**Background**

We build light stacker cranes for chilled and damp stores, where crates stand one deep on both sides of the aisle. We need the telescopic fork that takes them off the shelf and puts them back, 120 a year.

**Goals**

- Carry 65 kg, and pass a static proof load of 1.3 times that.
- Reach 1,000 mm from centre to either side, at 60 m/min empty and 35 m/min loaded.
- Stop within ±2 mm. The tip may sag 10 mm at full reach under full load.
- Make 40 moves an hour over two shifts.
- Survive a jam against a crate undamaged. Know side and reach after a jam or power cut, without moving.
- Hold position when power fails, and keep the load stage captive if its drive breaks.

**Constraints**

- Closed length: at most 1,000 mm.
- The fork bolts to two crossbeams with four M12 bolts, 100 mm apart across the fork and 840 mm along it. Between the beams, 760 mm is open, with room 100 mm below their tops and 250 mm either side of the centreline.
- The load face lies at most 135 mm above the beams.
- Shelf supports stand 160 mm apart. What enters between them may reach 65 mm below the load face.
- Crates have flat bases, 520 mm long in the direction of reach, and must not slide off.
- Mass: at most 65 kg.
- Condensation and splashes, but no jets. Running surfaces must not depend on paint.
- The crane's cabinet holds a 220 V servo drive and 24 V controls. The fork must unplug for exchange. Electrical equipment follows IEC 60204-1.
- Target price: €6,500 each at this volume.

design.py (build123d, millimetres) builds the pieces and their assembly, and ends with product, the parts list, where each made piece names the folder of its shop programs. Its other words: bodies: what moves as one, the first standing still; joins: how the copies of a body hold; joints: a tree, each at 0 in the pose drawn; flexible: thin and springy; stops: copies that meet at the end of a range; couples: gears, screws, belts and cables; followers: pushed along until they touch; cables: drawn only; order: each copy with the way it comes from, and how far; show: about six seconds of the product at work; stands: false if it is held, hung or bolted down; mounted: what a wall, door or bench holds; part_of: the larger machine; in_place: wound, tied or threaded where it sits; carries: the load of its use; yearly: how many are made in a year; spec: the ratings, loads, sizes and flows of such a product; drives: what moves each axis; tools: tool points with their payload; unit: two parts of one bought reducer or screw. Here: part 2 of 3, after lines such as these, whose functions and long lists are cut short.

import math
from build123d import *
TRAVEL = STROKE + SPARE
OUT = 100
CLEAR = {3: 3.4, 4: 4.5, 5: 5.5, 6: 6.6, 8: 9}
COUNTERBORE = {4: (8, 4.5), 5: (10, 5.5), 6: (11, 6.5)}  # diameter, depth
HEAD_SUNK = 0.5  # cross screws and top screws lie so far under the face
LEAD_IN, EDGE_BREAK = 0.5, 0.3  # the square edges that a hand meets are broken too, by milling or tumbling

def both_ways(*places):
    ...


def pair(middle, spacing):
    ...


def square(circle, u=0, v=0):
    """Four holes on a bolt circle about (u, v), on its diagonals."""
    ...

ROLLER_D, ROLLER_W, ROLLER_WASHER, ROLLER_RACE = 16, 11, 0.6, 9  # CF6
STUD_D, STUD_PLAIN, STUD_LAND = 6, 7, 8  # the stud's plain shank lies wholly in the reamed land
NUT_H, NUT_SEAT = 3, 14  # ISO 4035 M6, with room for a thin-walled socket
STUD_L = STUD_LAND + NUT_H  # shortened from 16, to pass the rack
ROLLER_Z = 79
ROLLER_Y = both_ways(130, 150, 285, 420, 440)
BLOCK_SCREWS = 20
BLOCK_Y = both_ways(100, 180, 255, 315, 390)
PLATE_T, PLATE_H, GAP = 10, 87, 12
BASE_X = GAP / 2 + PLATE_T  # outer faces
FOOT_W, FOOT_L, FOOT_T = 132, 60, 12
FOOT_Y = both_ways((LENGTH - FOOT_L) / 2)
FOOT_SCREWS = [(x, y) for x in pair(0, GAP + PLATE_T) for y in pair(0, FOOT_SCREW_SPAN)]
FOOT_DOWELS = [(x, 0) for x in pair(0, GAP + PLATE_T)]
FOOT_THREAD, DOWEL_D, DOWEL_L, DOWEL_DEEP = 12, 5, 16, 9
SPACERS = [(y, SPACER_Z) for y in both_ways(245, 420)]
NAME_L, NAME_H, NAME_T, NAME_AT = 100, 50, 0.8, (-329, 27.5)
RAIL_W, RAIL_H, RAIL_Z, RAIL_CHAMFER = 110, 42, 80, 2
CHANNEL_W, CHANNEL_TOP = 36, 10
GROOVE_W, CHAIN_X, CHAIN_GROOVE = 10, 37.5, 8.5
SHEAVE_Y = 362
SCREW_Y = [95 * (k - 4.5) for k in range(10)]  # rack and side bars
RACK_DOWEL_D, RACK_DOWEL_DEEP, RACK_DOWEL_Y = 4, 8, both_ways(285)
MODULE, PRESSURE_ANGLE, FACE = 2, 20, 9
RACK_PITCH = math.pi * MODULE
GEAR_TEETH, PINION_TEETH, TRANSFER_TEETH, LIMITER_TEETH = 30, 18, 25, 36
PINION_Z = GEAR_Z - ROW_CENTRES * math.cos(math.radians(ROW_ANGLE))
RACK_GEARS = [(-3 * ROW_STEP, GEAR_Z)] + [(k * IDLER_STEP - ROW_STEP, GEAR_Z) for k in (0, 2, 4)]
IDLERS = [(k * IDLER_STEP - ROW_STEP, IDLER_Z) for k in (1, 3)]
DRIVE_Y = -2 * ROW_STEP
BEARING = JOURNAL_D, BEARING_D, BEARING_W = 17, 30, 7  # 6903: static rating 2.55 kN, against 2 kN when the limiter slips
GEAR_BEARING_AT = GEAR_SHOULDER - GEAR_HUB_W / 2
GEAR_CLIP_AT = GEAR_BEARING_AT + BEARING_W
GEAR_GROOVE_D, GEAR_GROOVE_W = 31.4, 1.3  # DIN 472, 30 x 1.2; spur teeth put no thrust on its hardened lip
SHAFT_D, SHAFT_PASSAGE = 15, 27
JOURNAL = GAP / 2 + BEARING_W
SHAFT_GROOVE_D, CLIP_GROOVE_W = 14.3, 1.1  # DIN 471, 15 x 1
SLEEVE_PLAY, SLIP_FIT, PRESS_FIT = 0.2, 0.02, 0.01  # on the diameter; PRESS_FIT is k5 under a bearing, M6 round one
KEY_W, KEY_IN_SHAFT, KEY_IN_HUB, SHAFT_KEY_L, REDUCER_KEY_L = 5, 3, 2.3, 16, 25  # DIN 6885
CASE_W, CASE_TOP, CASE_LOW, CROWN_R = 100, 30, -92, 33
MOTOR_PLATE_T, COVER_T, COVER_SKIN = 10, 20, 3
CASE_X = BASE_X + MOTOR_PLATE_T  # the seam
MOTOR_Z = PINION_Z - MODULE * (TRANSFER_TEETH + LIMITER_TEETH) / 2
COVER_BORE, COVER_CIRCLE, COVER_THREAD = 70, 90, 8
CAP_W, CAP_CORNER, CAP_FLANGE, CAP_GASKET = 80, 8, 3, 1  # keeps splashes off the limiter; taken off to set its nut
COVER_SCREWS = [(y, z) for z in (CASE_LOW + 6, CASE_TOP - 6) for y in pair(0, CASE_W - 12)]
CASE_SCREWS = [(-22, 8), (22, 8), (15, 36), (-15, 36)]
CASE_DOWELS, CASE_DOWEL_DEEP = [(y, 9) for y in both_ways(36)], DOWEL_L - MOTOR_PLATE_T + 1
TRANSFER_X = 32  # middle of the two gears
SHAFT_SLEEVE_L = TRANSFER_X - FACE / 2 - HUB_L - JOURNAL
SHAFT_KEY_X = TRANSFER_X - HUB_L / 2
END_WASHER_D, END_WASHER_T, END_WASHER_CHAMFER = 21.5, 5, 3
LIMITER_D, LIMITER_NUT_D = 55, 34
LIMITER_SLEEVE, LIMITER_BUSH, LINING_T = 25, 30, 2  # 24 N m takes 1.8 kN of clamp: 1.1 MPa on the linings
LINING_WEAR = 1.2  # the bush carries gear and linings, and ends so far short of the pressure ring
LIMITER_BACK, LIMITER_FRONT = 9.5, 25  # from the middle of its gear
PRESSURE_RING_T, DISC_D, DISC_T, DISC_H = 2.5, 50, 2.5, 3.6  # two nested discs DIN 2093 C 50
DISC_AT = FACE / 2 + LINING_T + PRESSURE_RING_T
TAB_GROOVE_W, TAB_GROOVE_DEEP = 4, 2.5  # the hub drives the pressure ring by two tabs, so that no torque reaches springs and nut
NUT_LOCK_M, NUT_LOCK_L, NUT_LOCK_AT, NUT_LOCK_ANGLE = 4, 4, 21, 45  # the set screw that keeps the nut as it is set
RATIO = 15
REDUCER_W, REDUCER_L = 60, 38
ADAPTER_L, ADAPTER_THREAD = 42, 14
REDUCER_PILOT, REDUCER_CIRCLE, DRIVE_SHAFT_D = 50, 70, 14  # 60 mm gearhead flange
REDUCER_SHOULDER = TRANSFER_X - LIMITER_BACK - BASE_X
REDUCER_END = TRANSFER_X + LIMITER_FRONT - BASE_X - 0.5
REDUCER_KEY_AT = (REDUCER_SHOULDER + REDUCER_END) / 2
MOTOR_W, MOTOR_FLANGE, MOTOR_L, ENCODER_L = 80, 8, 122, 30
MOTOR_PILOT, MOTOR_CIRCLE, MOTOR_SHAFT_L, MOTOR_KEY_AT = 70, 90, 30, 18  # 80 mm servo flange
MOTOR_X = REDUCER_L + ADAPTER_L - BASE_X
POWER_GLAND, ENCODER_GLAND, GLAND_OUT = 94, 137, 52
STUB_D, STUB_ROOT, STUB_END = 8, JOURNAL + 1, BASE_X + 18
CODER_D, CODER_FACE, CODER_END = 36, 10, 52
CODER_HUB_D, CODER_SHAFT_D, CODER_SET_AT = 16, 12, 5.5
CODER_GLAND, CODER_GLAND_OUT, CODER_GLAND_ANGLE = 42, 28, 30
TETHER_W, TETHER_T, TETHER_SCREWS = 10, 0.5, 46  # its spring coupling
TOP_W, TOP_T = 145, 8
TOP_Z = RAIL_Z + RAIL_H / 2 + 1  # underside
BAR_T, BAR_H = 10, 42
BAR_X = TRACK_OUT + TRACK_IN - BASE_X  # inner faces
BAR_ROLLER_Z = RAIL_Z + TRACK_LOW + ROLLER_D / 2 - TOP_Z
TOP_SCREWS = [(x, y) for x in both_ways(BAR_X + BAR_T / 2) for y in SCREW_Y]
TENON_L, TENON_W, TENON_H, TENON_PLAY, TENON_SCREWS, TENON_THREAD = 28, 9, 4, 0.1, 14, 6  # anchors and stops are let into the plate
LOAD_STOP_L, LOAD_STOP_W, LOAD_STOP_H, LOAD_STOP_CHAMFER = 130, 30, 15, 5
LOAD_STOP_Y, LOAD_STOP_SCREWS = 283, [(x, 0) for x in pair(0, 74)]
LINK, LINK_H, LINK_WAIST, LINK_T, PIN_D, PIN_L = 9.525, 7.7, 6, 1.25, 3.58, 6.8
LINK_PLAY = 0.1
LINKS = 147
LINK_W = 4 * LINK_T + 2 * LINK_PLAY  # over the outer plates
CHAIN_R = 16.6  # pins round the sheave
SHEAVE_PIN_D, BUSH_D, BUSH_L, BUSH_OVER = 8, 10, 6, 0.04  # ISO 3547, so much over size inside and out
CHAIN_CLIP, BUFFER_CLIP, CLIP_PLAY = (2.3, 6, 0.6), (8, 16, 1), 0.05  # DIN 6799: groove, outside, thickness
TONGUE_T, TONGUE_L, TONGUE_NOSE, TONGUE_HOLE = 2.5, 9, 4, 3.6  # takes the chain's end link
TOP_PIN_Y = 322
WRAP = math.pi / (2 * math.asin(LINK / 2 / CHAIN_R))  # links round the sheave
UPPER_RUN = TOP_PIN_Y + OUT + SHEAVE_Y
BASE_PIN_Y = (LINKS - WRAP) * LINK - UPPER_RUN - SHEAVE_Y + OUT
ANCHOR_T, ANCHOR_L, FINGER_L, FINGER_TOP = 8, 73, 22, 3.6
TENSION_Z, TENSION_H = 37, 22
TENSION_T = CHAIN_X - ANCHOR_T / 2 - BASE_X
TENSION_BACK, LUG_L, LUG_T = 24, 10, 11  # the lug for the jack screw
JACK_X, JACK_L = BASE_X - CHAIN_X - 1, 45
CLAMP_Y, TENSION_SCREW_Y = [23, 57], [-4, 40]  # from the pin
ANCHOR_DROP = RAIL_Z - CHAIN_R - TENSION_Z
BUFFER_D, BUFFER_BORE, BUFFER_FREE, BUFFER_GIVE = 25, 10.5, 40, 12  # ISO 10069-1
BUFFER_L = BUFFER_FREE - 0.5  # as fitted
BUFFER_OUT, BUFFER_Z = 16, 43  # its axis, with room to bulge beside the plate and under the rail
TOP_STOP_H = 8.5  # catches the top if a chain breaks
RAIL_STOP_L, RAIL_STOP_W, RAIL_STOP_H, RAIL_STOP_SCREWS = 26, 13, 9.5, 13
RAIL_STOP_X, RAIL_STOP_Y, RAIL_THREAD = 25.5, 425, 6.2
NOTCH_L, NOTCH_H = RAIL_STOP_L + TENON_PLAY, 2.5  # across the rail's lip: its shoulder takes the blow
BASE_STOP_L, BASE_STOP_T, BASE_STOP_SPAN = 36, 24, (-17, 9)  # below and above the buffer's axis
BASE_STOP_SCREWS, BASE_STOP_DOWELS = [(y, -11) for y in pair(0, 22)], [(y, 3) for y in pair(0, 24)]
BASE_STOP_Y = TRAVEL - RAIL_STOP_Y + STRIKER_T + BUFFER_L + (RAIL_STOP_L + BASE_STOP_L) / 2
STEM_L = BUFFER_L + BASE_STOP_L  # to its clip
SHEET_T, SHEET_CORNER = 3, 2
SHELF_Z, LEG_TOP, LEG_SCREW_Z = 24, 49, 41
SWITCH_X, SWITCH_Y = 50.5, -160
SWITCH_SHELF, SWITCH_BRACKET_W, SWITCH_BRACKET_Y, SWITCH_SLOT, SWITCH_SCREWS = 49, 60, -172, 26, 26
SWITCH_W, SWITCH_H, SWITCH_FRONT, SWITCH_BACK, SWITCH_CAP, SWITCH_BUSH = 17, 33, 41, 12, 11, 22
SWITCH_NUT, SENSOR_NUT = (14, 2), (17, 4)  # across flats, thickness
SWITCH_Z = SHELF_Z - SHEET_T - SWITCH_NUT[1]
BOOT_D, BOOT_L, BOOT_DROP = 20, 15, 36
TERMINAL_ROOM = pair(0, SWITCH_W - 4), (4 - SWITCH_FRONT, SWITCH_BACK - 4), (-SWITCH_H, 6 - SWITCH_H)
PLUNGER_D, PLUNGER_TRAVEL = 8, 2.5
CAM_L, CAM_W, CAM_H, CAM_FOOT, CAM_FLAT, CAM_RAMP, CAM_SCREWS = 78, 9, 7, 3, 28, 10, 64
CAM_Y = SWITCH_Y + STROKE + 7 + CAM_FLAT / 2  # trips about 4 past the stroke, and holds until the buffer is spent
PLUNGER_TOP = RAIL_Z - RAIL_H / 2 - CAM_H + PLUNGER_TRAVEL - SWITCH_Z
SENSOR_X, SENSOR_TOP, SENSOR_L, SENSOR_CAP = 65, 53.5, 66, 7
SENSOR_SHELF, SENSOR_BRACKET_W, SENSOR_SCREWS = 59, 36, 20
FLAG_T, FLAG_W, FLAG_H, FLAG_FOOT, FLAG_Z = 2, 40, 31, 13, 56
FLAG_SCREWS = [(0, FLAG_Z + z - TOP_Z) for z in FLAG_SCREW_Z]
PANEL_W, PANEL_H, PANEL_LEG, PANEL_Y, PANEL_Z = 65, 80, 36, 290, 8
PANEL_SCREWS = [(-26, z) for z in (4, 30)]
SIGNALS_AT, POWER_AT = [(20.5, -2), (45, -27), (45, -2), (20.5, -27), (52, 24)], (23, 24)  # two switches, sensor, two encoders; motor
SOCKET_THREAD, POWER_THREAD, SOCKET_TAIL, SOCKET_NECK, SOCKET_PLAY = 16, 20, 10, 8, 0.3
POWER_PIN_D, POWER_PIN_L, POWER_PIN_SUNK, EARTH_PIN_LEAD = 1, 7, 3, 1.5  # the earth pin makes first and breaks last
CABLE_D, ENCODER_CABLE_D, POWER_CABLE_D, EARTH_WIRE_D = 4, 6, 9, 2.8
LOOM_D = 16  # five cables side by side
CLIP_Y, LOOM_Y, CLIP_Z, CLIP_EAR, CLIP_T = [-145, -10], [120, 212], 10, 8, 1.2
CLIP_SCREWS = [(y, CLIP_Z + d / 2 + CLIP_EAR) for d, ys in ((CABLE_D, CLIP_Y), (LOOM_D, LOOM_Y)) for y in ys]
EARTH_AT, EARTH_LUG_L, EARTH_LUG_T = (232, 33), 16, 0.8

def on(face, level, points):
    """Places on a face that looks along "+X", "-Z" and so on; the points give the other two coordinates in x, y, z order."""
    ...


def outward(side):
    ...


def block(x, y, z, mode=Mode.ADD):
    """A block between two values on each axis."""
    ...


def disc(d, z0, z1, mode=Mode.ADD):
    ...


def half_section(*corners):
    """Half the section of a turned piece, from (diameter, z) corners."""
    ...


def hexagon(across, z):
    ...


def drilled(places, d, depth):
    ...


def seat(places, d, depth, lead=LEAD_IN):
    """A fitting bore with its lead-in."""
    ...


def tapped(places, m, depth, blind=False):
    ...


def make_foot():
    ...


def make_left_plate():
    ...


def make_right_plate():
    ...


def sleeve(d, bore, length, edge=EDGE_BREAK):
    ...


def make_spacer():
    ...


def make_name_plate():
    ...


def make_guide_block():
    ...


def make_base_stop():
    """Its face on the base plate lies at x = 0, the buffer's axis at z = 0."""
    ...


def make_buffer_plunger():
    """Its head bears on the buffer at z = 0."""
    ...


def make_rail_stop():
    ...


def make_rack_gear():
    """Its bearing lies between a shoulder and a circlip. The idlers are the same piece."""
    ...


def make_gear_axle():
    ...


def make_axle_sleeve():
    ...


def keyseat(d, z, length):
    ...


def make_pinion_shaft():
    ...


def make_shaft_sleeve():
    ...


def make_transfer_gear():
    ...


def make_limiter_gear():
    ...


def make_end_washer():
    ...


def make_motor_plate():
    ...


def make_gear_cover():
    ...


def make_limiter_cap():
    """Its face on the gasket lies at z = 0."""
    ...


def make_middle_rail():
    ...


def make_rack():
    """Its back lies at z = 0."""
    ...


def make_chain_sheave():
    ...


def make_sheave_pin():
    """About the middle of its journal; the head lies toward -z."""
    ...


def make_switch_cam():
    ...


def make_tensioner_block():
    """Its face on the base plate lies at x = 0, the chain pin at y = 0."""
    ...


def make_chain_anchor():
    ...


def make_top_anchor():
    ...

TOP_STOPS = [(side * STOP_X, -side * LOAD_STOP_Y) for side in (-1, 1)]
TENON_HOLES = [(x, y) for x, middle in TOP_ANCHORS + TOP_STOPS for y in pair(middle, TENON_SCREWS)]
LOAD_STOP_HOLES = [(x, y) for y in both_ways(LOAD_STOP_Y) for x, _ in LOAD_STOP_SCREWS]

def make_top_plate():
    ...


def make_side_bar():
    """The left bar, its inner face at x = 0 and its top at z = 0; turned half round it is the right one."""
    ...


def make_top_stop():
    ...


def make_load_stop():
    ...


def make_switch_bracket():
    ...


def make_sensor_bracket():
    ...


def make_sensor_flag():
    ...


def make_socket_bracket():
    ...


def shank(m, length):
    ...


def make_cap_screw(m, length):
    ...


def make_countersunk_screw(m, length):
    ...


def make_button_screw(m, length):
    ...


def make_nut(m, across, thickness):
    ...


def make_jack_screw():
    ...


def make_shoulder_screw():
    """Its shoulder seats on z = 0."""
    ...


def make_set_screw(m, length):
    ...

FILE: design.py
def make_e_clip(groove, outside, thickness):
    """Its mouth looks along -y."""
    with BuildPart() as clip:
        with BuildSketch():
            Circle(outside / 2)
            Circle(groove / 2, mode=Mode.SUBTRACT)
            Rectangle(0.85 * groove, outside, align=(Align.CENTER, Align.MAX), mode=Mode.SUBTRACT)
        extrude(amount=thickness)
    return clip.part


def make_dowel(d, length):
    with BuildPart() as dowel:
        disc(d, 0, length)
        chamfer(dowel.edges().filter_by(GeomType.CIRCLE), 0.1 * d)
    return dowel.part


def make_key(length):
    with BuildPart() as key:
        with BuildSketch():
            SlotOverall(length, KEY_W)
        extrude(amount=KEY_W)
        chamfer(key.edges().group_by(Axis.Z)[0] + key.edges().group_by(Axis.Z)[-1], 0.3)
    return key.part


def make_cap_gasket():
    with BuildPart() as gasket:
        with BuildSketch():
            RectangleRounded(CAP_W, CAP_W, CAP_CORNER)
            Circle(COVER_BORE / 2, mode=Mode.SUBTRACT)
            with Locations(square(COVER_CIRCLE)):
                Circle(CLEAR[4] / 2, mode=Mode.SUBTRACT)
        extrude(amount=CAP_GASKET)
    return gasket.part


def make_inner_ring(bore, outside, width):
    return sleeve(bore + 0.32 * (outside - bore), bore, width)


def make_outer_ring(bore, outside, width):
    return sleeve(outside, bore + 0.32 * (outside - bore) + 0.6, width)


def make_bore_circlip():
    """DIN 472, 30 x 1.2, sprung into its groove."""
    with BuildPart() as clip:
        with BuildSketch():
            Circle(GEAR_GROOVE_D / 2)
            with Locations((0, -0.6)):
                Circle(GEAR_GROOVE_D / 2 - 2.4, mode=Mode.SUBTRACT)
            with PolarLocations(13.2, 2, 248, 88):
                Circle(2.3)
                Circle(1, mode=Mode.SUBTRACT)
            Rectangle(5.5, GEAR_GROOVE_D, align=(Align.CENTER, Align.MAX), mode=Mode.SUBTRACT)
        extrude(amount=1.2)
    return clip.part


def make_shaft_circlip():
    """DIN 471, 15 x 1, sprung into its groove."""
    with BuildPart() as clip:
        with BuildSketch():
            with Locations((0, 0.4)):
                Circle(SHAFT_GROOVE_D / 2 + 1.8)
            with PolarLocations(9, 2, 248, 88):
                Circle(1.8)
                Circle(0.85, mode=Mode.SUBTRACT)
            Circle(SHAFT_GROOVE_D / 2, mode=Mode.SUBTRACT)
            Rectangle(3.3, SHAFT_GROOVE_D, align=(Align.CENTER, Align.MAX), mode=Mode.SUBTRACT)
        extrude(amount=1)
    return clip.part


def make_follower_stud():
    """It bears on z = 0; the stud points to -z."""
    top = ROLLER_W + 2 * ROLLER_WASHER
    with BuildPart() as stud:
        revolve(half_section((0, top), (12.4, top), (13, top - 0.3), (13, top - 2), (ROLLER_RACE, top - 2), (ROLLER_RACE, 2), (13, 2), (13, 0), (STUD_D, 0), *shank(STUD_D, STUD_L)), Axis.Z)
        extrude(hexagon(3, top), amount=-3, mode=Mode.SUBTRACT)
        seat(on("+Z", top, [(0, 0)]), 2.8, 3, 0.8)
    return stud.part


def make_follower_ring():
    with BuildPart() as ring:
        disc(ROLLER_D, ROLLER_WASHER, ROLLER_WASHER + ROLLER_W)
        chamfer(ring.edges().filter_by(GeomType.CIRCLE), 0.4)
        disc(ROLLER_RACE + 0.06, 0, ROLLER_D, Mode.SUBTRACT)
        disc(13.3, 0, 2.1, Mode.SUBTRACT)
        disc(13.3, ROLLER_W + 2 * ROLLER_WASHER - 2.1, ROLLER_D, Mode.SUBTRACT)
    return ring.part


# ---- Bought: leaf chain ----
def chain_links(upper_run):
    """Where each link lies, from the top anchor round the sheave at the origin to the base anchor; the runs go along +x."""
    run, pins = upper_run / LINK, []
    for k in range(LINKS + 1):
        if k < run:
            pins.append(Vector((run - k) * LINK, CHAIN_R))
        elif k < run + WRAP:
            pins.append(Vector(0, CHAIN_R).rotate(Axis.Z, 180 * (k - run) / WRAP))
        else:
            pins.append(Vector((k - run - WRAP) * LINK, -CHAIN_R))
    return [Location((p + q) / 2, (0, 0, math.degrees(math.atan2(q.Y - p.Y, q.X - p.X)))) for p, q in zip(pins, pins[1:])]


def link_plate(z):
    with BuildSketch(Plane.XY.offset(z)) as plate:
        Rectangle(LINK, LINK_WAIST)
        with GridLocations(LINK, 0, 2, 1):
            Circle(LINK_H / 2)
    return plate.sketch


def make_leaf_chain(upper_run):
    with BuildPart() as outer:
        extrude(link_plate(LINK_T + LINK_PLAY), amount=LINK_T)
        mirror(about=Plane.XY)
        with GridLocations(LINK, 0, 2, 1):
            Cylinder(PIN_D / 2, PIN_L)
    with BuildPart() as inner:
        extrude(link_plate(0), amount=LINK_T, both=True)
    with BuildPart() as chain:
        with Locations(chain_links(upper_run)[::2]):
            add(outer.part)
        with Locations(chain_links(upper_run)[1::2]):
            add(inner.part)
        with Locations(chain_links(upper_run)[0] * Pos(-LINK / 2, 0), chain_links(upper_run)[-1] * Pos(LINK / 2, 0)):  # for the connecting pins
            Hole(TONGUE_HOLE / 2, PIN_L)
    return chain.part


def make_chain_pin():
    """A connecting pin, about the chain's middle; the head lies toward +z."""
    groove, _, clip = CHAIN_CLIP
    a, b = -LINK_W / 2 - LINK_PLAY, -LINK_W / 2 - LINK_PLAY - clip - CLIP_PLAY
    with BuildPart() as pin:
        disc(PIN_D, b - 0.8, LINK_W / 2)
        chamfer(pin.edges().sort_by(Axis.Z)[0], EDGE_BREAK)
        disc(5, LINK_W / 2, PIN_L / 2)
        revolve(half_section((groove, a), (LINK_H, a), (LINK_H, b), (groove, b)), Axis.Z, mode=Mode.SUBTRACT)
    return pin.part


# ---- Bought: torque limiter, about the middle of its gear ----
def limiter_tabs(z, play=0):
    """The pressure ring's two tabs; without play, their grooves in the hub."""
    with BuildSketch(Plane.XY.offset(z)) as tabs:
        with PolarLocations(LIMITER_SLEEVE / 2, 2, 90):
            Rectangle(2 * TAB_GROOVE_DEEP - play, TAB_GROOVE_W - play)
    return tabs.sketch


def make_limiter_hub():
    with BuildPart() as hub:
        disc(LIMITER_SLEEVE, -LIMITER_FRONT, LIMITER_BACK)
        disc(LIMITER_D, FACE / 2 + LINING_T, LIMITER_BACK)
        Hole(DRIVE_SHAFT_D / 2)
        block((0, DRIVE_SHAFT_D / 2 + KEY_IN_HUB), pair(0, KEY_W), (-LIMITER_FRONT, LIMITER_BACK), Mode.SUBTRACT)
        extrude(limiter_tabs(LINING_WEAR - LINING_T - FACE / 2), amount=-LIMITER_FRONT, mode=Mode.SUBTRACT)
    return hub.part


def make_limiter_pressure_ring():
    with BuildPart() as ring:
        add(sleeve(LIMITER_D, LIMITER_SLEEVE + SLEEVE_PLAY, PRESSURE_RING_T))
        extrude(limiter_tabs(0, SLEEVE_PLAY), amount=PRESSURE_RING_T)
    return ring.part


def make_limiter_spring():
    """Two nested discs as tightened: the nut bears at z = 0, the rim on the pressure ring."""
    bore = LIMITER_SLEEVE + 0.4
    with BuildPart() as spring:
        revolve(half_section((bore, 0), (bore + 1, 0), (DISC_D, DISC_H - DISC_T), (DISC_D, DISC_H), (DISC_D - 1, DISC_H), (bore, DISC_T)), Axis.Z)
    return spring.part


def nut_lock(radius):
    """A place on the axis of the limiter nut's set screw."""
    return Rot(0, 0, NUT_LOCK_ANGLE) * on("+X", radius, [(0, -NUT_LOCK_AT)])[0]


def make_limiter_nut():
    with BuildPart() as nut:
        disc(LIMITER_NUT_D, -LIMITER_FRONT, -DISC_AT - DISC_H)
        chamfer(nut.edges().sort_by(Axis.Z)[0], LEAD_IN)
        Hole(LIMITER_SLEEVE / 2)
        with Locations((0, 0, -DISC_AT - DISC_H - 4)):  # for the pin spanner
            with PolarLocations(LIMITER_NUT_D / 2, 2):
                Cylinder(1.5, 6, rotation=(0, 90, 0), mode=Mode.SUBTRACT)
        tapped([nut_lock(LIMITER_NUT_D / 2)], NUT_LOCK_M, LIMITER_NUT_D / 2)
    return nut.part


# ---- Bought: reducer and servo motor; the mounting face lies at z = 0, the shaft points to -z ----
def make_reducer_case():
    with BuildPart() as case:
        with BuildSketch() as outline:
            Rectangle(REDUCER_W, REDUCER_W)
            chamfer(outline.vertices(), 3)
        extrude(amount=REDUCER_L)
        disc(REDUCER_PILOT - 0.02, -5, 0)
        chamfer(case.edges().sort_by(Axis.Z)[0], LEAD_IN)
        disc(17.06, -5, REDUCER_L, Mode.SUBTRACT)
        disc(40.2, 5.9, 18.3, Mode.SUBTRACT)
        disc(25.06, 18, REDUCER_L, Mode.SUBTRACT)
        tapped(on("-Z", 0, square(REDUCER_CIRCLE)), 5, 10, blind=True)
    return case.part


def make_reducer_adapter():
    top = REDUCER_L + ADAPTER_L
    with BuildPart() as adapter:
        with BuildSketch(Plane.XY.offset(REDUCER_L)) as outline:
            Rectangle(MOTOR_W, MOTOR_W)
            chamfer(outline.vertices(), 3)
        extrude(amount=ADAPTER_L)
        Hole(13)
        disc(MOTOR_PILOT, top - 3.5, top, Mode.SUBTRACT)
        tapped(on("+Z", top, square(MOTOR_CIRCLE)), 6, ADAPTER_THREAD, blind=True)
    return adapter.part


def make_reducer_output():
    with BuildPart() as shaft:
        disc(DRIVE_SHAFT_D, -REDUCER_END, 0)
        chamfer(shaft.edges().sort_by(Axis.Z)[0], LEAD_IN)
        disc(17, -REDUCER_SHOULDER, 6)
        disc(40, 6, 18)  # planet carrier
        extrude(keyseat(DRIVE_SHAFT_D, -REDUCER_KEY_AT, REDUCER_KEY_L), amount=KEY_W, mode=Mode.SUBTRACT)
        tapped(on("-Z", -REDUCER_END, [(0, 0)]), 5, 12.5, blind=True)
    return shaft.part


def make_reducer_input():
    with BuildPart() as hub:
        disc(25, 18.3, REDUCER_L + ADAPTER_L - 4)
        disc(DRIVE_SHAFT_D, REDUCER_L + ADAPTER_L - MOTOR_SHAFT_L - 0.5, REDUCER_L + ADAPTER_L, Mode.SUBTRACT)
        block((0, DRIVE_SHAFT_D / 2 + KEY_IN_HUB), pair(0, KEY_W), (REDUCER_L + ADAPTER_L - MOTOR_SHAFT_L, REDUCER_L + ADAPTER_L), Mode.SUBTRACT)
    return hub.part


def make_motor_stator():
    with BuildPart() as motor:
        with BuildSketch() as outline:
            Rectangle(MOTOR_W, MOTOR_W)
            chamfer(outline.vertices(), 3)
        extrude(amount=MOTOR_L)
        with BuildSketch(Plane.XY.offset(MOTOR_FLANGE)):  # flutes for the flange screws
            with Locations(square(MOTOR_CIRCLE + 16)):
                RectangleRounded(24, 24, 6)
        extrude(amount=MOTOR_L, mode=Mode.SUBTRACT)
        drilled(on("-Z", 0, square(MOTOR_CIRCLE)), CLEAR[6], MOTOR_FLANGE)
        disc(MOTOR_PILOT - 0.02, -3, 0)
        disc(MOTOR_PILOT, MOTOR_L, MOTOR_L + ENCODER_L)
        fillet(motor.edges().sort_by(Axis.Z)[-1], 3)
        for z, d in ((POWER_GLAND, 16), (ENCODER_GLAND, 13)):
            with BuildSketch(Plane.YZ):
                with Locations((0, z)):
                    Circle(d / 2)
            extrude(amount=GLAND_OUT)
        disc(DRIVE_SHAFT_D + 0.06, -3, MOTOR_L + 15.2, Mode.SUBTRACT)
        disc(41, 19.8, 70.2, Mode.SUBTRACT)
        disc(53, 99.8, 104.2, Mode.SUBTRACT)
        disc(31, MOTOR_L + 12.8, MOTOR_L + 15.2, Mode.SUBTRACT)
    return motor.part


def make_motor_rotor():
    with BuildPart() as rotor:
        disc(DRIVE_SHAFT_D, -MOTOR_SHAFT_L, MOTOR_L + 15)
        chamfer(rotor.edges().sort_by(Axis.Z)[0], LEAD_IN)
        extrude(keyseat(DRIVE_SHAFT_D, -MOTOR_KEY_AT, SHAFT_KEY_L), amount=KEY_W, mode=Mode.SUBTRACT)
        disc(40, 20, 70)  # magnets
        disc(52, 100, 104)  # brake disc
        disc(30, MOTOR_L + 13, MOTOR_L + 15)  # encoder disc
    return rotor.part


# ---- Bought: stroke encoder, switch, sensor, sockets ----
def make_encoder_case():
    """It stands on its spring coupling at z = 0."""
    with BuildPart() as case:
        block(pair(0, TETHER_SCREWS + 8), pair(0, TETHER_W), (0, TETHER_T))
        block(pair(0, CODER_D - 2), pair(0, TETHER_W), (0, CODER_FACE))
        block(pair(0, CODER_D - 2 - 2 * TETHER_T), pair(0, TETHER_W), (0, CODER_FACE), Mode.SUBTRACT)
        drilled(on("-Z", 0, [(x, 0) for x in pair(0, TETHER_SCREWS)]), CLEAR[3], TETHER_T)
        disc(CODER_D, CODER_FACE, CODER_END)
        fillet(case.edges().sort_by(Axis.Z)[-1], 2)
        with BuildSketch(Plane.YZ.rotated((0, 0, CODER_GLAND_ANGLE))):
            with Locations((0, CODER_GLAND)):
                Circle(ENCODER_CABLE_D)
        extrude(amount=CODER_GLAND_OUT)
        disc(CODER_SHAFT_D + 0.06, CODER_FACE, CODER_FACE + 12, Mode.SUBTRACT)
        disc(CODER_HUB_D + 0.2, CODER_FACE + 11.9, CODER_FACE + 16.1, Mode.SUBTRACT)
    return case.part


def make_encoder_hub():
    with BuildPart() as hub:
        disc(CODER_HUB_D, 2, CODER_FACE - 1)
        disc(CODER_SHAFT_D, 2, CODER_FACE + 12)
        disc(CODER_HUB_D, CODER_FACE + 12, CODER_FACE + 16)  # magnet carrier
        seat(on("-Z", 2, [(0, 0)]), STUB_D, STUB_END - BASE_X)
        tapped(on("+Y", CODER_HUB_D / 2, [(0, CODER_SET_AT)]), 3, CODER_HUB_D / 2)
    return hub.part


def make_switch_body():
    """The origin is the plunger's axis on the top of the cap."""
    with BuildPart() as body:
        block(pair(0, SWITCH_W), (-SWITCH_FRONT, SWITCH_BACK), (-SWITCH_H, -SWITCH_CAP))
        fillet(body.edges().filter_by(Axis.X).group_by(Axis.Z)[0], 2)
        block(pair(0, SWITCH_W - 2), (-SWITCH_FRONT, SWITCH_BACK), (-SWITCH_CAP, -1.5))
        block(*TERMINAL_ROOM, Mode.SUBTRACT)
    return body.part


def make_switch_cap():
    with BuildPart() as cap:
        block(pair(0, SWITCH_W), (-SWITCH_FRONT, SWITCH_BACK), (-SWITCH_CAP, 0))
        fillet(cap.edges().filter_by(Axis.Y).group_by(Axis.Z)[-1], 1.2)
        block(pair(0, SWITCH_W - 2), (-SWITCH_FRONT, SWITCH_BACK), (-SWITCH_CAP, -1.5), Mode.SUBTRACT)
        disc(12, 0, SWITCH_BUSH)
        disc(PLUNGER_D + 0.1, 2, SWITCH_BUSH, Mode.SUBTRACT)
        disc(PLUNGER_D + 1.6, 2, 8, Mode.SUBTRACT)  # the plunger's collar has 4 of travel
        for side in (-1, 1):  # rivet heads
            with Locations(on(outward(side), side * SWITCH_W / 2, [(y, -SWITCH_CAP / 2) for y in (5 - SWITCH_FRONT, SWITCH_BACK - 7)])):
                Cylinder(1.8, 1)
    return cap.part


def make_switch_plunger():
    roller = 9
    with BuildPart() as plunger:
        disc(PLUNGER_D, 6, PLUNGER_TOP - roller / 2)
        disc(PLUNGER_D + 1.5, 6, 8)
        with Locations((0, 0, PLUNGER_TOP - roller / 2)):
            Cylinder(roller / 2, 4, rotation=(0, 90, 0))
    return plunger.part


def make_switch_boot():
    """The terminal cover under the body, and the cable's boot on its end."""
    with BuildPart() as boot:
        with BuildSketch(Plane.YZ):
            with Locations((-SWITCH_FRONT, -BOOT_DROP)):
                Polygon((0, 0), (0, BOOT_D / 2), (-BOOT_L / 2, BOOT_D / 2), (-BOOT_L / 2, BOOT_D / 2 - 1.5), (-BOOT_L, CABLE_D), (-BOOT_L, 0), align=None)
        revolve(axis=Axis((0, 0, -BOOT_DROP), (0, 1, 0)))
        block(pair(0, SWITCH_W - 2), (-SWITCH_FRONT - 1, SWITCH_BACK - 2), (-SWITCH_H - 6, -SWITCH_H))
        block(*TERMINAL_ROOM)
    return boot.part


def make_sensor_barrel():
    """The sensing face lies at z = 0."""
    with BuildPart() as barrel:
        revolve(half_section((0, -SENSOR_CAP), (12, -SENSOR_CAP), (12, 20 - SENSOR_L), (10, 19 - SENSOR_L), (10, 7 - SENSOR_L), (11, 7 - SENSOR_L), (11, 1 - SENSOR_L), (9, -SENSOR_L), (0, -SENSOR_L)), Axis.Z)
        with Locations((0, 0, 11 - SENSOR_L)):  # windows of the switching lamp
            with PolarLocations(5, 4, 45):
                Cylinder(1, 2, rotation=(0, 90, 0), mode=Mode.SUBTRACT)
    return barrel.part


def make_sensor_cap():
    with BuildPart() as cap:
        disc(10.5, -SENSOR_CAP, 0)
        fillet(cap.edges().sort_by(Axis.Z)[-1], 1.5)
    return cap.part


def socket_shell(thread, mate, front):
    disc(thread, -SOCKET_TAIL, SOCKET_NECK)
    extrude(hexagon(thread + 4, 0), amount=-4)
    disc(mate + 3, 0, front)


def make_socket(thread, mate, front, contacts):
    """A keyed socket that goes in from behind with its lead on; its flange bears on z = 0."""
    with BuildPart() as socket:
        socket_shell(thread, mate, front)
        disc(mate, 2, front, Mode.SUBTRACT)
        disc(mate - 3.6, 2, front - 0.5)
        block(pair(0, 1), (mate / 2 - 2.4, mate / 2 - 1), (2, front), Mode.SUBTRACT)
        with Locations((0, 0, front)):
            with PolarLocations(0.22 * mate, contacts, 180 / contacts):
                Hole(0.045 * mate, 7)
    return socket.part


def make_power_socket(thread, mate, front, contacts):
    """The motor's inlet has the pins, so that the drive's live cable ends in shrouded female contacts (IEC 60204-1)."""
    floor = front - POWER_PIN_SUNK - POWER_PIN_L
    with BuildPart() as socket:
        socket_shell(thread, mate, front)
        disc(mate, floor, front, Mode.SUBTRACT)
        block(pair(0, 1), pair(mate / 2, 2), (floor, front))  # key
        for pins, lead in ((contacts, 0), (1, EARTH_PIN_LEAD)):
            with PolarLocations(0.22 * mate, pins):
                disc(POWER_PIN_D, floor, floor + POWER_PIN_L + lead)
    return socket.part


def make_cable_clip(d):
    """The screw stands at the origin; the cable runs along x."""
    r, reach = d / 2 + CLIP_T, d / 2 + CLIP_EAR
    with BuildPart() as clip:
        with BuildSketch(Plane.YZ):
            with Locations((-reach, 0)):
                Rectangle(reach + 6, 2 * CLIP_T, align=(Align.MIN, Align.MIN))
            with Locations((-reach, r)):
                Circle(r)
                Circle(d / 2, mode=Mode.SUBTRACT)
        extrude(amount=5, both=True)
        Hole(2.65)
    return clip.part


def make_earth_lug():
    with BuildPart() as lug:
        disc(10, 0, EARTH_LUG_T)
        block((0, EARTH_LUG_L), pair(0, 4), (0, EARTH_LUG_T))
        with Locations((EARTH_LUG_L - 4, 0, EARTH_WIRE_D)):
            Cylinder(2.4, 8, rotation=(0, 90, 0))
        Hole(2.65)
    return lug.part


# ---- Places ----
BASE = Pos(0, 0, -CASE_LOW)  # the transfer case is the lowest point
RAIL = BASE * Pos(0, OUT, RAIL_Z)
TOP = BASE * Pos(0, 2 * OUT, TOP_Z)
CASE = BASE * Pos(0, DRIVE_Y, 0)
SENSOR = BASE * Pos(-SENSOR_X, 0, 0)
PANEL = BASE * Pos(BASE_X, PANEL_Y, PANEL_Z)
SIDES = [Rot(0, 0, 0), Rot(0, 0, 180)]  # a left set, and the same turned half round
SWITCHES = [BASE * side * Pos(-SWITCH_X, SWITCH_Y, SWITCH_Z) for side in SIDES]


def across(point, turn=0, x=0):
    """A piece whose z lies across the fork at (y, z) of the base, turned so many degrees."""
    return BASE * on("+X", x, [point])[0] * Rot(0, 0, turn)


def meshing(at, turn, teeth, mate_at, mate_teeth):
    """How far a gear is turned that meshes with a given one."""
    line = math.degrees(math.atan2(mate_at[1] - at[1], mate_at[0] - at[0]))
    return line + 180 + 180 / mate_teeth + (line - turn) * teeth / mate_teeth


def track_places(ys):
    """On the outer faces of the base plates, then on the inner faces of the side bars; left before right."""
    return ([BASE * side * p for side in SIDES for p in on("-X", -BASE_X, [(y, ROLLER_Z) for y in ys])]
            + [TOP * side * p for side in SIDES for p in on("+X", -BAR_X, [(y, BAR_ROLLER_Z) for y in ys])])


GEAR_TURNS = [90 - math.degrees((OUT + RACK_PITCH / 2 - y) / (MODULE * GEAR_TEETH / 2)) for y, _ in RACK_GEARS]
PINION_TURN = meshing(RACK_GEARS[0], GEAR_TURNS[0], GEAR_TEETH, (DRIVE_Y, PINION_Z), PINION_TEETH)
LOOSE_GEARS = ([across(at, turn) for at, turn in zip(RACK_GEARS, GEAR_TURNS)]
               + [across(at, meshing(RACK_GEARS[2], GEAR_TURNS[2], GEAR_TEETH, at, GEAR_TEETH)) for at in IDLERS])
AXLES = [across(at) for at in RACK_GEARS + IDLERS]
PINION = across((DRIVE_Y, PINION_Z), PINION_TURN)
PINION_BEARINGS = [PINION * Pos(0, 0, z) for z in (-JOURNAL, GAP / 2)]
CODER = across((DRIVE_Y, PINION_Z), x=BASE_X)
LIMITER = across((DRIVE_Y, MOTOR_Z), meshing((DRIVE_Y, PINION_Z), PINION_TURN, TRANSFER_TEETH, (DRIVE_Y, MOTOR_Z), LIMITER_TEETH), -TRANSFER_X)
LIMITER_END = LIMITER * Pos(0, 0, -LIMITER_FRONT) * Rot(180, 0, 0)
LIMITER_LOCK = LIMITER * nut_lock(LIMITER_SLEEVE / 2 + NUT_LOCK_L)
OUTPUT = LIMITER * Pos(0, 0, TRANSFER_X - BASE_X)
REDUCER = across((DRIVE_Y, MOTOR_Z), x=-BASE_X)
MOTOR = across((DRIVE_Y, MOTOR_Z), x=MOTOR_X)
ROLLERS, BLOCKS = track_places(ROLLER_Y), track_places(BLOCK_Y)
SHEAVES = [RAIL * side * on("+X", -CHAIN_X, [(-SHEAVE_Y, 0)])[0] for side in SIDES]
TENSIONERS = [BASE * side * Pos(-BASE_X, BASE_PIN_Y, TENSION_Z) for side in SIDES]
CLAMPS = [place * p for place in TENSIONERS for p in on("-X", -TENSION_T - ANCHOR_T, [(y, 0) for y in CLAMP_Y])]
JACKS = [place * on("-Y", -TENSION_BACK, [(JACK_X, 0)])[0] for place in TENSIONERS]
CHAIN_ANCHORS = [place * Pos(BASE_X - CHAIN_X, 0, ANCHOR_DROP) for place in TENSIONERS]
CHAIN_TOPS = [TOP * side * Pos(-CHAIN_X, TOP_PIN_Y, RAIL_Z + CHAIN_R - TOP_Z) for side in SIDES]
CHAIN_PINS = [place * on("+X", 0, [(0, 0)])[0] for place in CHAIN_TOPS + CHAIN_ANCHORS]
BASE_STOPS = [BASE * side * Pos(-BASE_X, BASE_STOP_Y, BUFFER_Z) for side in SIDES]
BUFFERS = [place * on("+Y", -BASE_STOP_L / 2 - BUFFER_L, [(-BUFFER_OUT, 0)])[0] for place in BASE_STOPS]
RAIL_STOPS = [RAIL * side * on("-Z", NOTCH_H - RAIL_H / 2, [(-RAIL_STOP_X, -RAIL_STOP_Y)])[0] for side in SIDES]
CAMS = [RAIL * side * on("-Z", -RAIL_H / 2, [(-SWITCH_X, CAM_Y)])[0] for side in SIDES]
COVER_SEATS = [CASE * p for p in on("-X", -CASE_X - COVER_T, COVER_SCREWS)]
CAP_SEAT = CASE * on("-X", -CASE_X - COVER_T, [(0, MOTOR_Z)])[0]
SOCKETS = [PANEL * p for p in on("+Y", -SHEET_T, SIGNALS_AT + [POWER_AT])]
CLIPS = [BASE * p for p in on("+X", BASE_X, CLIP_SCREWS)]
EARTH = BASE * on("+X", BASE_X, [EARTH_AT])[0]


def sunk(m):
    """From a face down to the floor of its counterbore."""
    return Pos(0, 0, -COUNTERBORE[m][1])


if __name__ == "__main__":
    foot, spacer, guide_block, side_bar = make_foot(), make_spacer(), make_guide_block(), make_side_bar()
    rack_gear, idler_gear, gear_axle, axle_sleeve = make_rack_gear(), make_rack_gear(), make_gear_axle(), make_axle_sleeve()
    sheave, tensioner, chain_anchor, top_anchor = make_chain_sheave(), make_tensioner_block(), make_chain_anchor(), make_top_anchor()
    base_stop, rail_stop, top_stop, load_stop = make_base_stop(), make_rail_stop(), make_top_stop(), make_load_stop()
    stud, ring, stud_nut = make_follower_stud(), make_follower_ring(), make_nut(STUD_D, 10, NUT_H)
    gear_inner, gear_outer, circlip = make_inner_ring(*BEARING), make_outer_ring(*BEARING), make_bore_circlip()
    shaft_inner, shaft_outer = make_inner_ring(*BEARING), make_outer_ring(*BEARING)

    sheave_bush, sheave_pin = sleeve(BUSH_D + BUSH_OVER, SHEAVE_PIN_D + BUSH_OVER, BUSH_L), make_sheave_pin()
    chain_pin, pin_clip, shoulder_screw = make_chain_pin(), make_e_clip(*CHAIN_CLIP), make_shoulder_screw()
    buffer, buffer_plunger, buffer_clip = sleeve(BUFFER_D, BUFFER_BORE, BUFFER_L, 0), make_buffer_plunger(), make_e_clip(*BUFFER_CLIP)
    jack_screw, switch_cam, switch_bracket = make_jack_screw(), make_switch_cam(), make_switch_bracket()
    switch_body, switch_cap, switch_plunger, switch_boot = make_switch_body(), make_switch_cap(), make_switch_plunger(), make_switch_boot()
    dowel, rack_dowel = make_dowel(DOWEL_D, DOWEL_L), make_dowel(RACK_DOWEL_D, DOWEL_L)
    cap = {size: make_cap_screw(*size) for size in ((4, 10), (5, 12), (5, 16), (5, 25), (5, 30), (5, 35), (6, 12), (6, 20))}
    flat = {size: make_countersunk_screw(*size) for size in ((3, 8), (4, 8), (5, 16), (8, 30))}
    button = {size: make_button_screw(*size) for size in ((3, 8), (5, 10))}
    washer_5, washer_6, lock_nut = sleeve(10, 5.3, 1, 0), sleeve(12, 6.4, 1.6, 0), make_nut(6, 10, 3)
    switch_nut, sensor_nut, socket_nut = make_nut(12, *SWITCH_NUT), make_nut(12, *SENSOR_NUT), make_nut(SOCKET_THREAD, 19, 2.8)
    lining, signal_socket = sleeve(LIMITER_D, LIMITER_BUSH + 0.2, LINING_T, 0), make_socket(SOCKET_THREAD, 12, 14, 4)
    cable_clip, loom_clip, encoder_socket = make_cable_clip(CABLE_D), make_cable_clip(LOOM_D), make_socket(SOCKET_THREAD, 12, 14, 8)
    assembly = Compound(children=[
        BASE * Pos(-GAP / 2, 0, 0) * make_left_plate(),  # Left base plate-1
        BASE * Pos(GAP / 2, 0, 0) * make_right_plate(),  # Right base plate-1
        *[across(at, x=-GAP / 2) * spacer for at in SPACERS],  # Spacer
        *[BASE * p * flat[8, 30] for p in on("-X", HEAD_SUNK - BASE_X, SPACERS)],  # Cross screw
        *[BASE * Pos(0, y, 0) * foot for y in FOOT_Y],  # Foot
        *[BASE * Pos(0, y, 0) * p * sunk(5) * cap[5, 16] for y in FOOT_Y for p in on("-Z", -FOOT_T, FOOT_SCREWS)],  # Foot screw
        *[BASE * Pos(x, y, DOWEL_DEEP - 1 - DOWEL_L) * dowel for y in FOOT_Y for x, _ in FOOT_DOWELS],  # Foot dowel
        BASE * on("-X", -BASE_X, [NAME_AT])[0] * make_name_plate(),  # Name plate-1
        *[place * stud for place in ROLLERS],  # Follower stud
        *[place * ring for place in ROLLERS],  # Follower roller
        *[place * Pos(0, 0, -STUD_LAND) * Rot(180, 0, 0) * stud_nut for place in ROLLERS],  # Follower nut
        *[place * guide_block for place in BLOCKS],  # Guide block
        *[place * Pos(x, 0, 0) * shoulder_screw for place in BLOCKS for x in pair(0, BLOCK_SCREWS)],  # Block screw
        *[place * rack_gear for place in LOOSE_GEARS[:4]],  # Rack gear
        *[place * idler_gear for place in LOOSE_GEARS[4:]],  # Idler gear
        *[place * Pos(0, 0, GEAR_BEARING_AT) * gear_outer for place in LOOSE_GEARS],  # Gear bearing outer ring
        *[place * Pos(0, 0, GEAR_BEARING_AT) * gear_inner for place in AXLES],  # Gear bearing inner ring
        *[place * Pos(0, 0, GEAR_CLIP_AT) * circlip for place in LOOSE_GEARS],  # Gear circlip
        *[place * gear_axle for place in AXLES],  # Gear axle
        *[place * Pos(0, 0, -GAP / 2) * axle_sleeve for place in AXLES],  # Axle sleeve
        PINION * make_pinion_shaft(),  # Pinion shaft-1
        *[place * shaft_outer for place in PINION_BEARINGS],  # Shaft bearing outer ring
        *[place * shaft_inner for place in PINION_BEARINGS],  # Shaft bearing inner ring
        PINION_BEARINGS[0] * Pos(0, 0, -SHAFT_SLEEVE_L) * make_shaft_sleeve(),  # Shaft sleeve-1
        PINION * Pos(SHAFT_D / 2 - KEY_IN_SHAFT, 0, -SHAFT_KEY_X) * Rot(0, 90, 0) * make_key(SHAFT_KEY_L),  # Shaft key-1
        PINION * Pos(0, 0, -TRANSFER_X) * make_transfer_gear(),  # Transfer gear-1
        PINION * Pos(0, 0, -TRANSFER_X - FACE / 2 - 1) * make_shaft_circlip(),  # Shaft circlip-1
        CODER * make_encoder_case(),  # Stroke encoder case-1
        CODER * make_encoder_hub(),  # Stroke encoder hub-1
        CODER * on("+Y", CODER_HUB_D / 2, [(0, CODER_SET_AT)])[0] * make_set_screw(3, 4),  # Encoder set screw-1
        *[CODER * Pos(x, 0, TETHER_T) * button[3, 8] for x in pair(0, TETHER_SCREWS)],  # Encoder screw
        CASE * Pos(-BASE_X, 0, 0) * make_motor_plate(),  # Motor plate-1
        *[CASE * p * sunk(6) * cap[6, 12] for p in on("-X", -CASE_X, CASE_SCREWS)],  # Case screw
        *[CASE * p * dowel for p in on("+X", -CASE_X, CASE_DOWELS)],  # Case dowel
        CASE * Pos(-CASE_X, 0, 0) * make_gear_cover(),  # Gear cover-1
        *[place * washer_5 for place in COVER_SEATS],  # Cover washer
        *[place * Pos(0, 0, 1) * cap[5, 35] for place in COVER_SEATS[:2]],  # Lower cover screw
        *[place * Pos(0, 0, 1) * cap[5, 30] for place in COVER_SEATS[2:]],  # Upper cover screw
        CAP_SEAT * make_cap_gasket(),  # Cap gasket-1
        CAP_SEAT * Pos(0, 0, CAP_GASKET) * make_limiter_cap(),  # Limiter cap-1
        *[CAP_SEAT * Pos(x, y, CAP_GASKET + CAP_FLANGE) * cap[4, 10] for x, y in square(COVER_CIRCLE)],  # Cap screw
        REDUCER * make_reducer_case(),  # Reducer case-1
        REDUCER * make_reducer_adapter(),  # Reducer adapter-1
        REDUCER * make_reducer_input(),  # Reducer input-1
        OUTPUT * make_reducer_output(),  # Reducer output-1
        *[CASE * p * sunk(5) * cap[5, 12] for p in on("-X", -CASE_X, square(REDUCER_CIRCLE, 0, MOTOR_Z))],  # Reducer screw
        OUTPUT * Pos(DRIVE_SHAFT_D / 2 - KEY_IN_SHAFT, 0, -REDUCER_KEY_AT) * Rot(0, 90, 0) * make_key(REDUCER_KEY_L),  # Reducer key-1
        MOTOR * make_motor_stator(),  # Motor stator-1
        MOTOR * make_motor_rotor(),  # Motor rotor-1
        MOTOR * Pos(DRIVE_SHAFT_D / 2 - KEY_IN_SHAFT, 0, -MOTOR_KEY_AT) * Rot(0, 90, 0) * make_key(SHAFT_KEY_L),  # Shaft key-2
        *[MOTOR * Pos(x, y, MOTOR_FLANGE) * cap[6, 20] for x, y in square(MOTOR_CIRCLE)],  # Motor screw
        LIMITER * make_limiter_hub(),  # Limiter hub-1
        *[LIMITER * Pos(0, 0, z) * lining for z in (FACE / 2, -FACE / 2 - LINING_T)],  # Limiter lining
        LIMITER * Pos(0, 0, LINING_WEAR - LINING_T - FACE / 2) * sleeve(LIMITER_BUSH - 0.05, LIMITER_SLEEVE, FACE + 2 * LINING_T - LINING_WEAR),  # Limiter bush-1
        LIMITER * make_limiter_gear(),  # Limiter gear-1
        LIMITER * Pos(0, 0, -DISC_AT) * make_limiter_pressure_ring(),  # Limiter pressure ring-1
        LIMITER * Pos(0, 0, -DISC_AT - DISC_H) * make_limiter_spring(),  # Limiter disc springs-1
        LIMITER * make_limiter_nut(),  # Limiter nut-1
        LIMITER_LOCK * make_set_screw(NUT_LOCK_M, NUT_LOCK_L),  # Limiter set screw-1
        LIMITER_END * make_end_washer(),  # End washer-1
        LIMITER_END * Pos(0, 0, END_WASHER_T) * flat[5, 16],  # End screw-1
        RAIL * make_middle_rail(),  # Middle rail-1
        RAIL * Pos(0, 0, CHANNEL_TOP) * make_rack(),  # Rack-1
        *[RAIL * Pos(0, y, RAIL_H / 2) * sunk(5) * cap[5, 12] for y in SCREW_Y],  # Rack screw
        *[RAIL * Pos(0, y, CHANNEL_TOP - RACK_DOWEL_DEEP + 1) * rack_dowel for y in RACK_DOWEL_Y],  # Rack dowel
        *[place * sheave for place in SHEAVES],  # Chain sheave
        *[place * Pos(0, 0, -BUSH_L / 2) * sheave_bush for place in SHEAVES],  # Sheave bush
        *[place * sheave_pin for place in SHEAVES],  # Sheave pin
        SHEAVES[0] * make_leaf_chain(UPPER_RUN),  # Left leaf chain-1
        SHEAVES[1] * make_leaf_chain(UPPER_RUN - 2 * OUT),  # Right leaf chain-1
        *[place * chain_pin for place in CHAIN_PINS],  # Chain pin
        *[place * Pos(0, 0, -LINK_W / 2 - LINK_PLAY - CHAIN_CLIP[2]) * pin_clip for place in CHAIN_PINS],  # Pin clip
        *[place * rail_stop for place in RAIL_STOPS],  # Rail stop
        *[place * Pos(x, 0, RAIL_STOP_H) * sunk(4) * cap[4, 10] for place in RAIL_STOPS for x in pair(0, RAIL_STOP_SCREWS)],  # Rail stop screw
        *[place * base_stop for place in BASE_STOPS],  # Base stop
        *[place * p * sunk(5) * cap[5, 25] for place in BASE_STOPS for p in on("-X", -BASE_STOP_T, BASE_STOP_SCREWS)],  # Base stop screw
        *[place * p * dowel for place in BASE_STOPS for p in on("+X", -DOWEL_L / 2, BASE_STOP_DOWELS)],  # Base stop dowel
        *[place * buffer for place in BUFFERS],  # Buffer
        *[place * buffer_plunger for place in BUFFERS],  # Buffer plunger
        *[place * Pos(0, 0, STEM_L) * buffer_clip for place in BUFFERS],  # Buffer clip
        *[place * switch_cam for place in CAMS],  # Switch cam
        *[place * Pos(x, 0, CAM_FOOT) * flat[3, 8] for place in CAMS for x in pair(0, CAM_SCREWS)],  # Cam screw
        *[place * tensioner for place in TENSIONERS],  # Tensioner block
        *[place * p * sunk(6) * cap[6, 20] for place in TENSIONERS for p in on("-X", -TENSION_T, [(y, 0) for y in TENSION_SCREW_Y])],  # Tensioner screw
        *[place * chain_anchor for place in CHAIN_ANCHORS],  # Chain anchor
        *[place * washer_6 for place in CLAMPS],  # Clamp washer
        *[place * Pos(0, 0, 1.6) * cap[6, 20] for place in CLAMPS],  # Clamp screw
        *[place * Pos(0, 0, JACK_L + TONGUE_NOSE - TENSION_BACK) * jack_screw for place in JACKS],  # Jack screw
        *[place * lock_nut for place in JACKS],  # Lock nut
        TOP * make_top_plate(),  # Top plate-1
        *[TOP * side * Pos(-BAR_X, 0, 0) * side_bar for side in SIDES],  # Side bar
        *[TOP * Pos(x, y, TOP_T - HEAD_SUNK) * flat[5, 16] for x, y in TOP_SCREWS],  # Top screw
        *[place * top_anchor for place in CHAIN_TOPS],  # Top anchor
        *[TOP * Pos(x, y, TENON_H - TOP_STOP_H) * top_stop for x, y in TOP_STOPS],  # Top stop
        *[TOP * Pos(x, y, TOP_T) * flat[4, 8] for x, y in TENON_HOLES],  # Tenon screw
        *[TOP * Pos(0, y, TOP_T) * load_stop for y in both_ways(LOAD_STOP_Y)],  # Load stop
        *[TOP * Pos(x, y, TOP_T + LOAD_STOP_H) * sunk(5) * cap[5, 16] for x, y in LOAD_STOP_HOLES],  # Load stop screw
        TOP * Pos(-BAR_X - BAR_T - FLAG_T, 0, FLAG_Z - TOP_Z) * make_sensor_flag(),  # Sensor flag-1
        *[TOP * p * button[3, 8] for p in on("-X", -BAR_X - BAR_T - FLAG_T, FLAG_SCREWS)],  # Flag screw
        *[BASE * side * Pos(-BASE_X, SWITCH_BRACKET_Y, SHELF_Z - SHEET_T) * switch_bracket for side in SIDES],  # Switch bracket
        BASE * Pos(-BASE_X, 0, SHELF_Z - SHEET_T) * make_sensor_bracket(),  # Sensor bracket-1
        PANEL * make_socket_bracket(),  # Socket bracket-1
        *[BASE * side * p * button[5, 10] for side in SIDES for p in on("-X", -BASE_X - SHEET_T, [(y, LEG_SCREW_Z) for y in pair(SWITCH_BRACKET_Y, SWITCH_SCREWS)])],  # Bracket screw
        *[BASE * p * button[5, 10] for p in on("-X", -BASE_X - SHEET_T, [(y, LEG_SCREW_Z) for y in pair(0, SENSOR_SCREWS)])],  # Bracket screw
        *[PANEL * p * button[5, 10] for p in on("+X", SHEET_T, PANEL_SCREWS)],  # Bracket screw
        *[place * switch_body for place in SWITCHES],  # Switch body
        *[place * switch_cap for place in SWITCHES],  # Switch cap
        *[place * switch_plunger for place in SWITCHES],  # Switch plunger
        *[place * switch_boot for place in SWITCHES],  # Switch boot
        *[place * Pos(0, 0, z) * switch_nut for place in SWITCHES for z in (0, SHELF_Z - SWITCH_Z)],  # Switch nut
        SENSOR * Pos(0, 0, SENSOR_TOP) * make_sensor_barrel(),  # Sensor barrel-1
        SENSOR * Pos(0, 0, SENSOR_TOP) * make_sensor_cap(),  # Sensor cap-1
        *[SENSOR * Pos(0, 0, z) * sensor_nut for z in (SHELF_Z - SHEET_T - SENSOR_NUT[1], SHELF_Z)],  # Sensor nut
        *[place * signal_socket for place in SOCKETS[:3]],  # Signal socket
        SOCKETS[3] * encoder_socket,  # Encoder socket-1
        SOCKETS[4] * make_socket(SOCKET_THREAD, 12, 14, 12),  # Stroke encoder socket-1
        SOCKETS[5] * make_power_socket(POWER_THREAD, 14, 22, 6),  # Power socket-1
        *[place * Pos(0, 0, SHEET_T) * socket_nut for place in SOCKETS[:5]],  # Socket nut
        SOCKETS[5] * Pos(0, 0, SHEET_T) * make_nut(POWER_THREAD, 24, 3),  # Power socket nut-1
        *[place * cable_clip for place in CLIPS[:2]],  # Cable clip
        *[place * loom_clip for place in CLIPS[2:]],  # Loom clip
        *[place * Pos(0, 0, 2 * CLIP_T) * button[5, 10] for place in CLIPS],  # Clip screw
        EARTH * make_earth_lug(),  # Earth lug-1
        EARTH * Pos(0, 0, EARTH_LUG_T) * button[5, 10],  # Earth screw-1
    ])


# ---- The product ----
def copies(name, last, first=1):
    return [f"{name}-{k}" for k in range(first, last + 1)]


def point(place, x=0, y=0, z=0):
    return list((place * Pos(x, y, z)).position)


def way(place, x=0, y=0, z=0):
    return list((place * Pos(x, y, z)).position - place.position)


def made(folder, material="stainless steel 304", finish="stainless steel"):
    return {"folder": folder, "material": material, "finish": finish}


def fastener(size, finish="stainless steel"):
    return {"bought": size, "finish": finish}


def unit(name, material, finish, grams, *threads):
    return {"bought": name, "material": material, "finish": finish, "grams": grams, "threads": list(threads)}


def thread(male, d, pitch, z0, z1, x=0, y=0):
    return {"male": male, "d": d, "pitch": pitch, "from": [x, y, z0], "to": [x, y, z1]}


def hinge(name, carrier, place):
    return {"name": name, "type": "hinge", "on": carrier, "moves": name, "at": point(place), "axis": [1, 0, 0]}


def put(names, direction=None, travel=40):
    return {"put": names, "from": direction, "travel": travel} if direction else {"put": names}


def loom(x, z, socket):
    """A cable's way through both loom clips, so far off their middle, and on to its socket."""
    return [*[["base", point(BASE, BASE_X + CLIP_T + LOOM_D / 2 + x, y, CLIP_Z + z), FAR] for y in (LOOM_Y[0] - 6, LOOM_Y[1] + 6)],
            ["base", point(SOCKETS[socket], z=-SOCKET_TAIL), FAR]]


def track_steps(row, direction):
    """Followers and guide blocks of one of the four rows; they come from the given side, the nuts from the other."""
    n, back = len(ROLLER_Y), [-v for v in direction]
    first, last = row * n + 1, (row + 1) * n
    return [put(copies("Follower stud", last, first) + copies("Follower roller", last, first), direction),
            put(copies("Follower nut", last, first), back),
            put(copies("Guide block", last, first), direction),
            put(copies("Block screw", 2 * last, 2 * first - 1), direction)]


LEFT, RIGHT, NEAR, FAR, BELOW, ABOVE = [-1, 0, 0], [1, 0, 0], [0, -1, 0], [0, 1, 0], [0, 0, -1], [0, 0, 1]
BLACK = "blackened steel"
HARD, HARD_STOCK = "stainless steel 420", "stainless steel 420 as 1.4021 +QT800 to EN 10088-3, stress-relieved and straightened"  # bought tempered: yield 600
FOLLOWER = f"cam follower needle bearing CF6, 16 x 11, sealed, stainless, M6 stud cut to {STUD_L}"
BALL_BEARING = "deep groove ball bearing 6903-2RS C3, 17 x 30 x 7, stainless, sealed and greased for life"
STROKE_ENCODER = "absolute multi-turn encoder 36 mm, blind hollow shaft 8, with spring coupling, 12 + 12 bit SSI, no battery, 24 V 40 mA, IP67"
SERVO = "AC servo motor 400 W 220 V 2.6 A, 3000 rpm, 1.27 N m, 80 mm flange, IP65, with 24 V brake, thermal protector and 17-bit encoder"
GEARHEAD = f"planetary reducer {RATIO}:1, 60 mm frame, 40 N m, with adapter for an 80 mm motor"
SLIP_HUB = f"friction torque limiter {LIMITER_D} mm, bore 14 with keyway, stainless disc springs, set to 24 N m"
LIMIT_SWITCH = "sealed limit switch with roller plunger, M12 panel mount, 24 V 5 A, IP67"
PROXIMITY = "inductive proximity sensor M12, 4 mm on stainless too (factor 1), PNP, 24 V 10 mA, IP67"
CHAIN = f"leaf chain AL322, {LINKS} pitches, stainless, with two end links and connecting pins"
CHAINS = ["Left leaf chain-1", "Right leaf chain-1"]
GEARS = copies("Rack gear", 4) + copies("Idler gear", 2)
GEAR_BODIES = [f"rack gear {k}" for k in (1, 2, 3, 4)] + ["idler 1", "idler 2"]
ROLLER_BODIES = [f"roller {k + 1}" for k in range(len(ROLLERS))]
PER_MM = math.degrees(2 / (MODULE * GEAR_TEETH))  # a rack gear's degrees for a millimetre of the rail
UP_RATIO = GEAR_TEETH / PINION_TEETH
ENDS = [-TRAVEL - OUT, TRAVEL - OUT]
TOP_ENDS = [ENDS[0] - BUFFER_GIVE, ENDS[1] + BUFFER_GIVE]
CLIP_X = BASE_X + CABLE_D / 2 + CLIP_T
BOOTS = [place * Pos(0, -SWITCH_FRONT - BOOT_L, -BOOT_DROP) for place in SWITCHES]
CODER_LEAD = CODER * Rot(0, 0, CODER_GLAND_ANGLE) * Pos(CODER_GLAND_OUT, 0, CODER_GLAND)
BEND = 3.5 * CABLE_D

product = {
    "name": "Stacker crane telescopic fork, single finger, single deep",
    "yearly": 120,
    "part_of": "stacker crane",
    "stands": False,
    "mounted": copies("Foot", 2),
    "pieces": {
        "Left base plate": made("left_base_plate"),
        "Right base plate": made("right_base_plate"),
        "Foot": made("foot"),
        "Spacer": made("spacer", "stainless steel 303"),
        "Name plate": made("name_plate", "aluminium 5052-H32", "#c3cbe0 paint"),
        "Guide block": made("guide_block", "PTFE", "white plastic"),
        "Rack gear": made("rack_gear", HARD),
        "Idler gear": made("rack_gear", HARD),
        "Gear axle": made("gear_axle", "stainless steel 303"),
        "Axle sleeve": made("axle_sleeve", "stainless steel 303"),
        "Pinion shaft": made("pinion_shaft", HARD),
        "Shaft sleeve": made("shaft_sleeve", "stainless steel 303"),
        "Transfer gear": made("transfer_gear", HARD),
        "Limiter gear": made("limiter_gear", HARD),
        "End washer": made("end_washer", "stainless steel 303"),
        "Motor plate": made("motor_plate"),
        "Gear cover": made("gear_cover"),
        "Limiter cap": made("limiter_cap"),
        "Middle rail": made("middle_rail", HARD),
        "Rack": made("rack", HARD),
        "Sheave pin": made("sheave_pin", HARD),
        "Chain sheave": made("chain_sheave", HARD),
        "Rail stop": made("rail_stop"),
        "Base stop": made("base_stop"),
        "Buffer plunger": made("buffer_plunger", HARD),
        "Switch cam": made("switch_cam"),
        "Tensioner block": made("tensioner_block"),
        "Chain anchor": made("chain_anchor", HARD),
        "Top plate": made("top_plate"),
        "Side bar": made("side_bar"),
        "Top anchor": made("top_anchor", HARD),
        "Top stop": made("top_stop"),
        "Load stop": made("load_stop", "aluminium 6061-T6", "anodised aluminium"),
        "Sensor flag": made("sensor_flag"),
        "Switch bracket": made("switch_bracket"),
        "Sensor bracket": made("sensor_bracket"),
        "Socket bracket": made("socket_bracket"),
        "Follower stud": unit(FOLLOWER, "hardened stainless steel", "bright steel", 9, thread(True, STUD_D, 1, -STUD_PLAIN, -STUD_L)),
        "Follower roller": unit(FOLLOWER, "hardened stainless steel", "bright steel", 10),
        "Follower nut": fastener("ISO4035 M6", BLACK),
        **{f"{place} bearing {ring} ring": unit(BALL_BEARING, "hardened stainless steel", "bright steel", grams) for place in ("Gear", "Shaft") for ring, grams in (("outer", 11), ("inner", 6))},
        "Gear circlip": {**unit("bore circlip DIN 472 30 x 1.2, groove 31.4 x 1.3", "stainless spring steel", "stainless spring steel", 2), "flexible": True},
        "Shaft circlip": {**unit("shaft circlip DIN 471 15 x 1, groove 14.3 x 1.1", "stainless spring steel", "stainless spring steel", 0.7), "flexible": True},
        "Shaft key": unit("parallel key DIN6885 A 5 x 5 x 16, stainless", "stainless steel 316", "bright steel", 2.9),
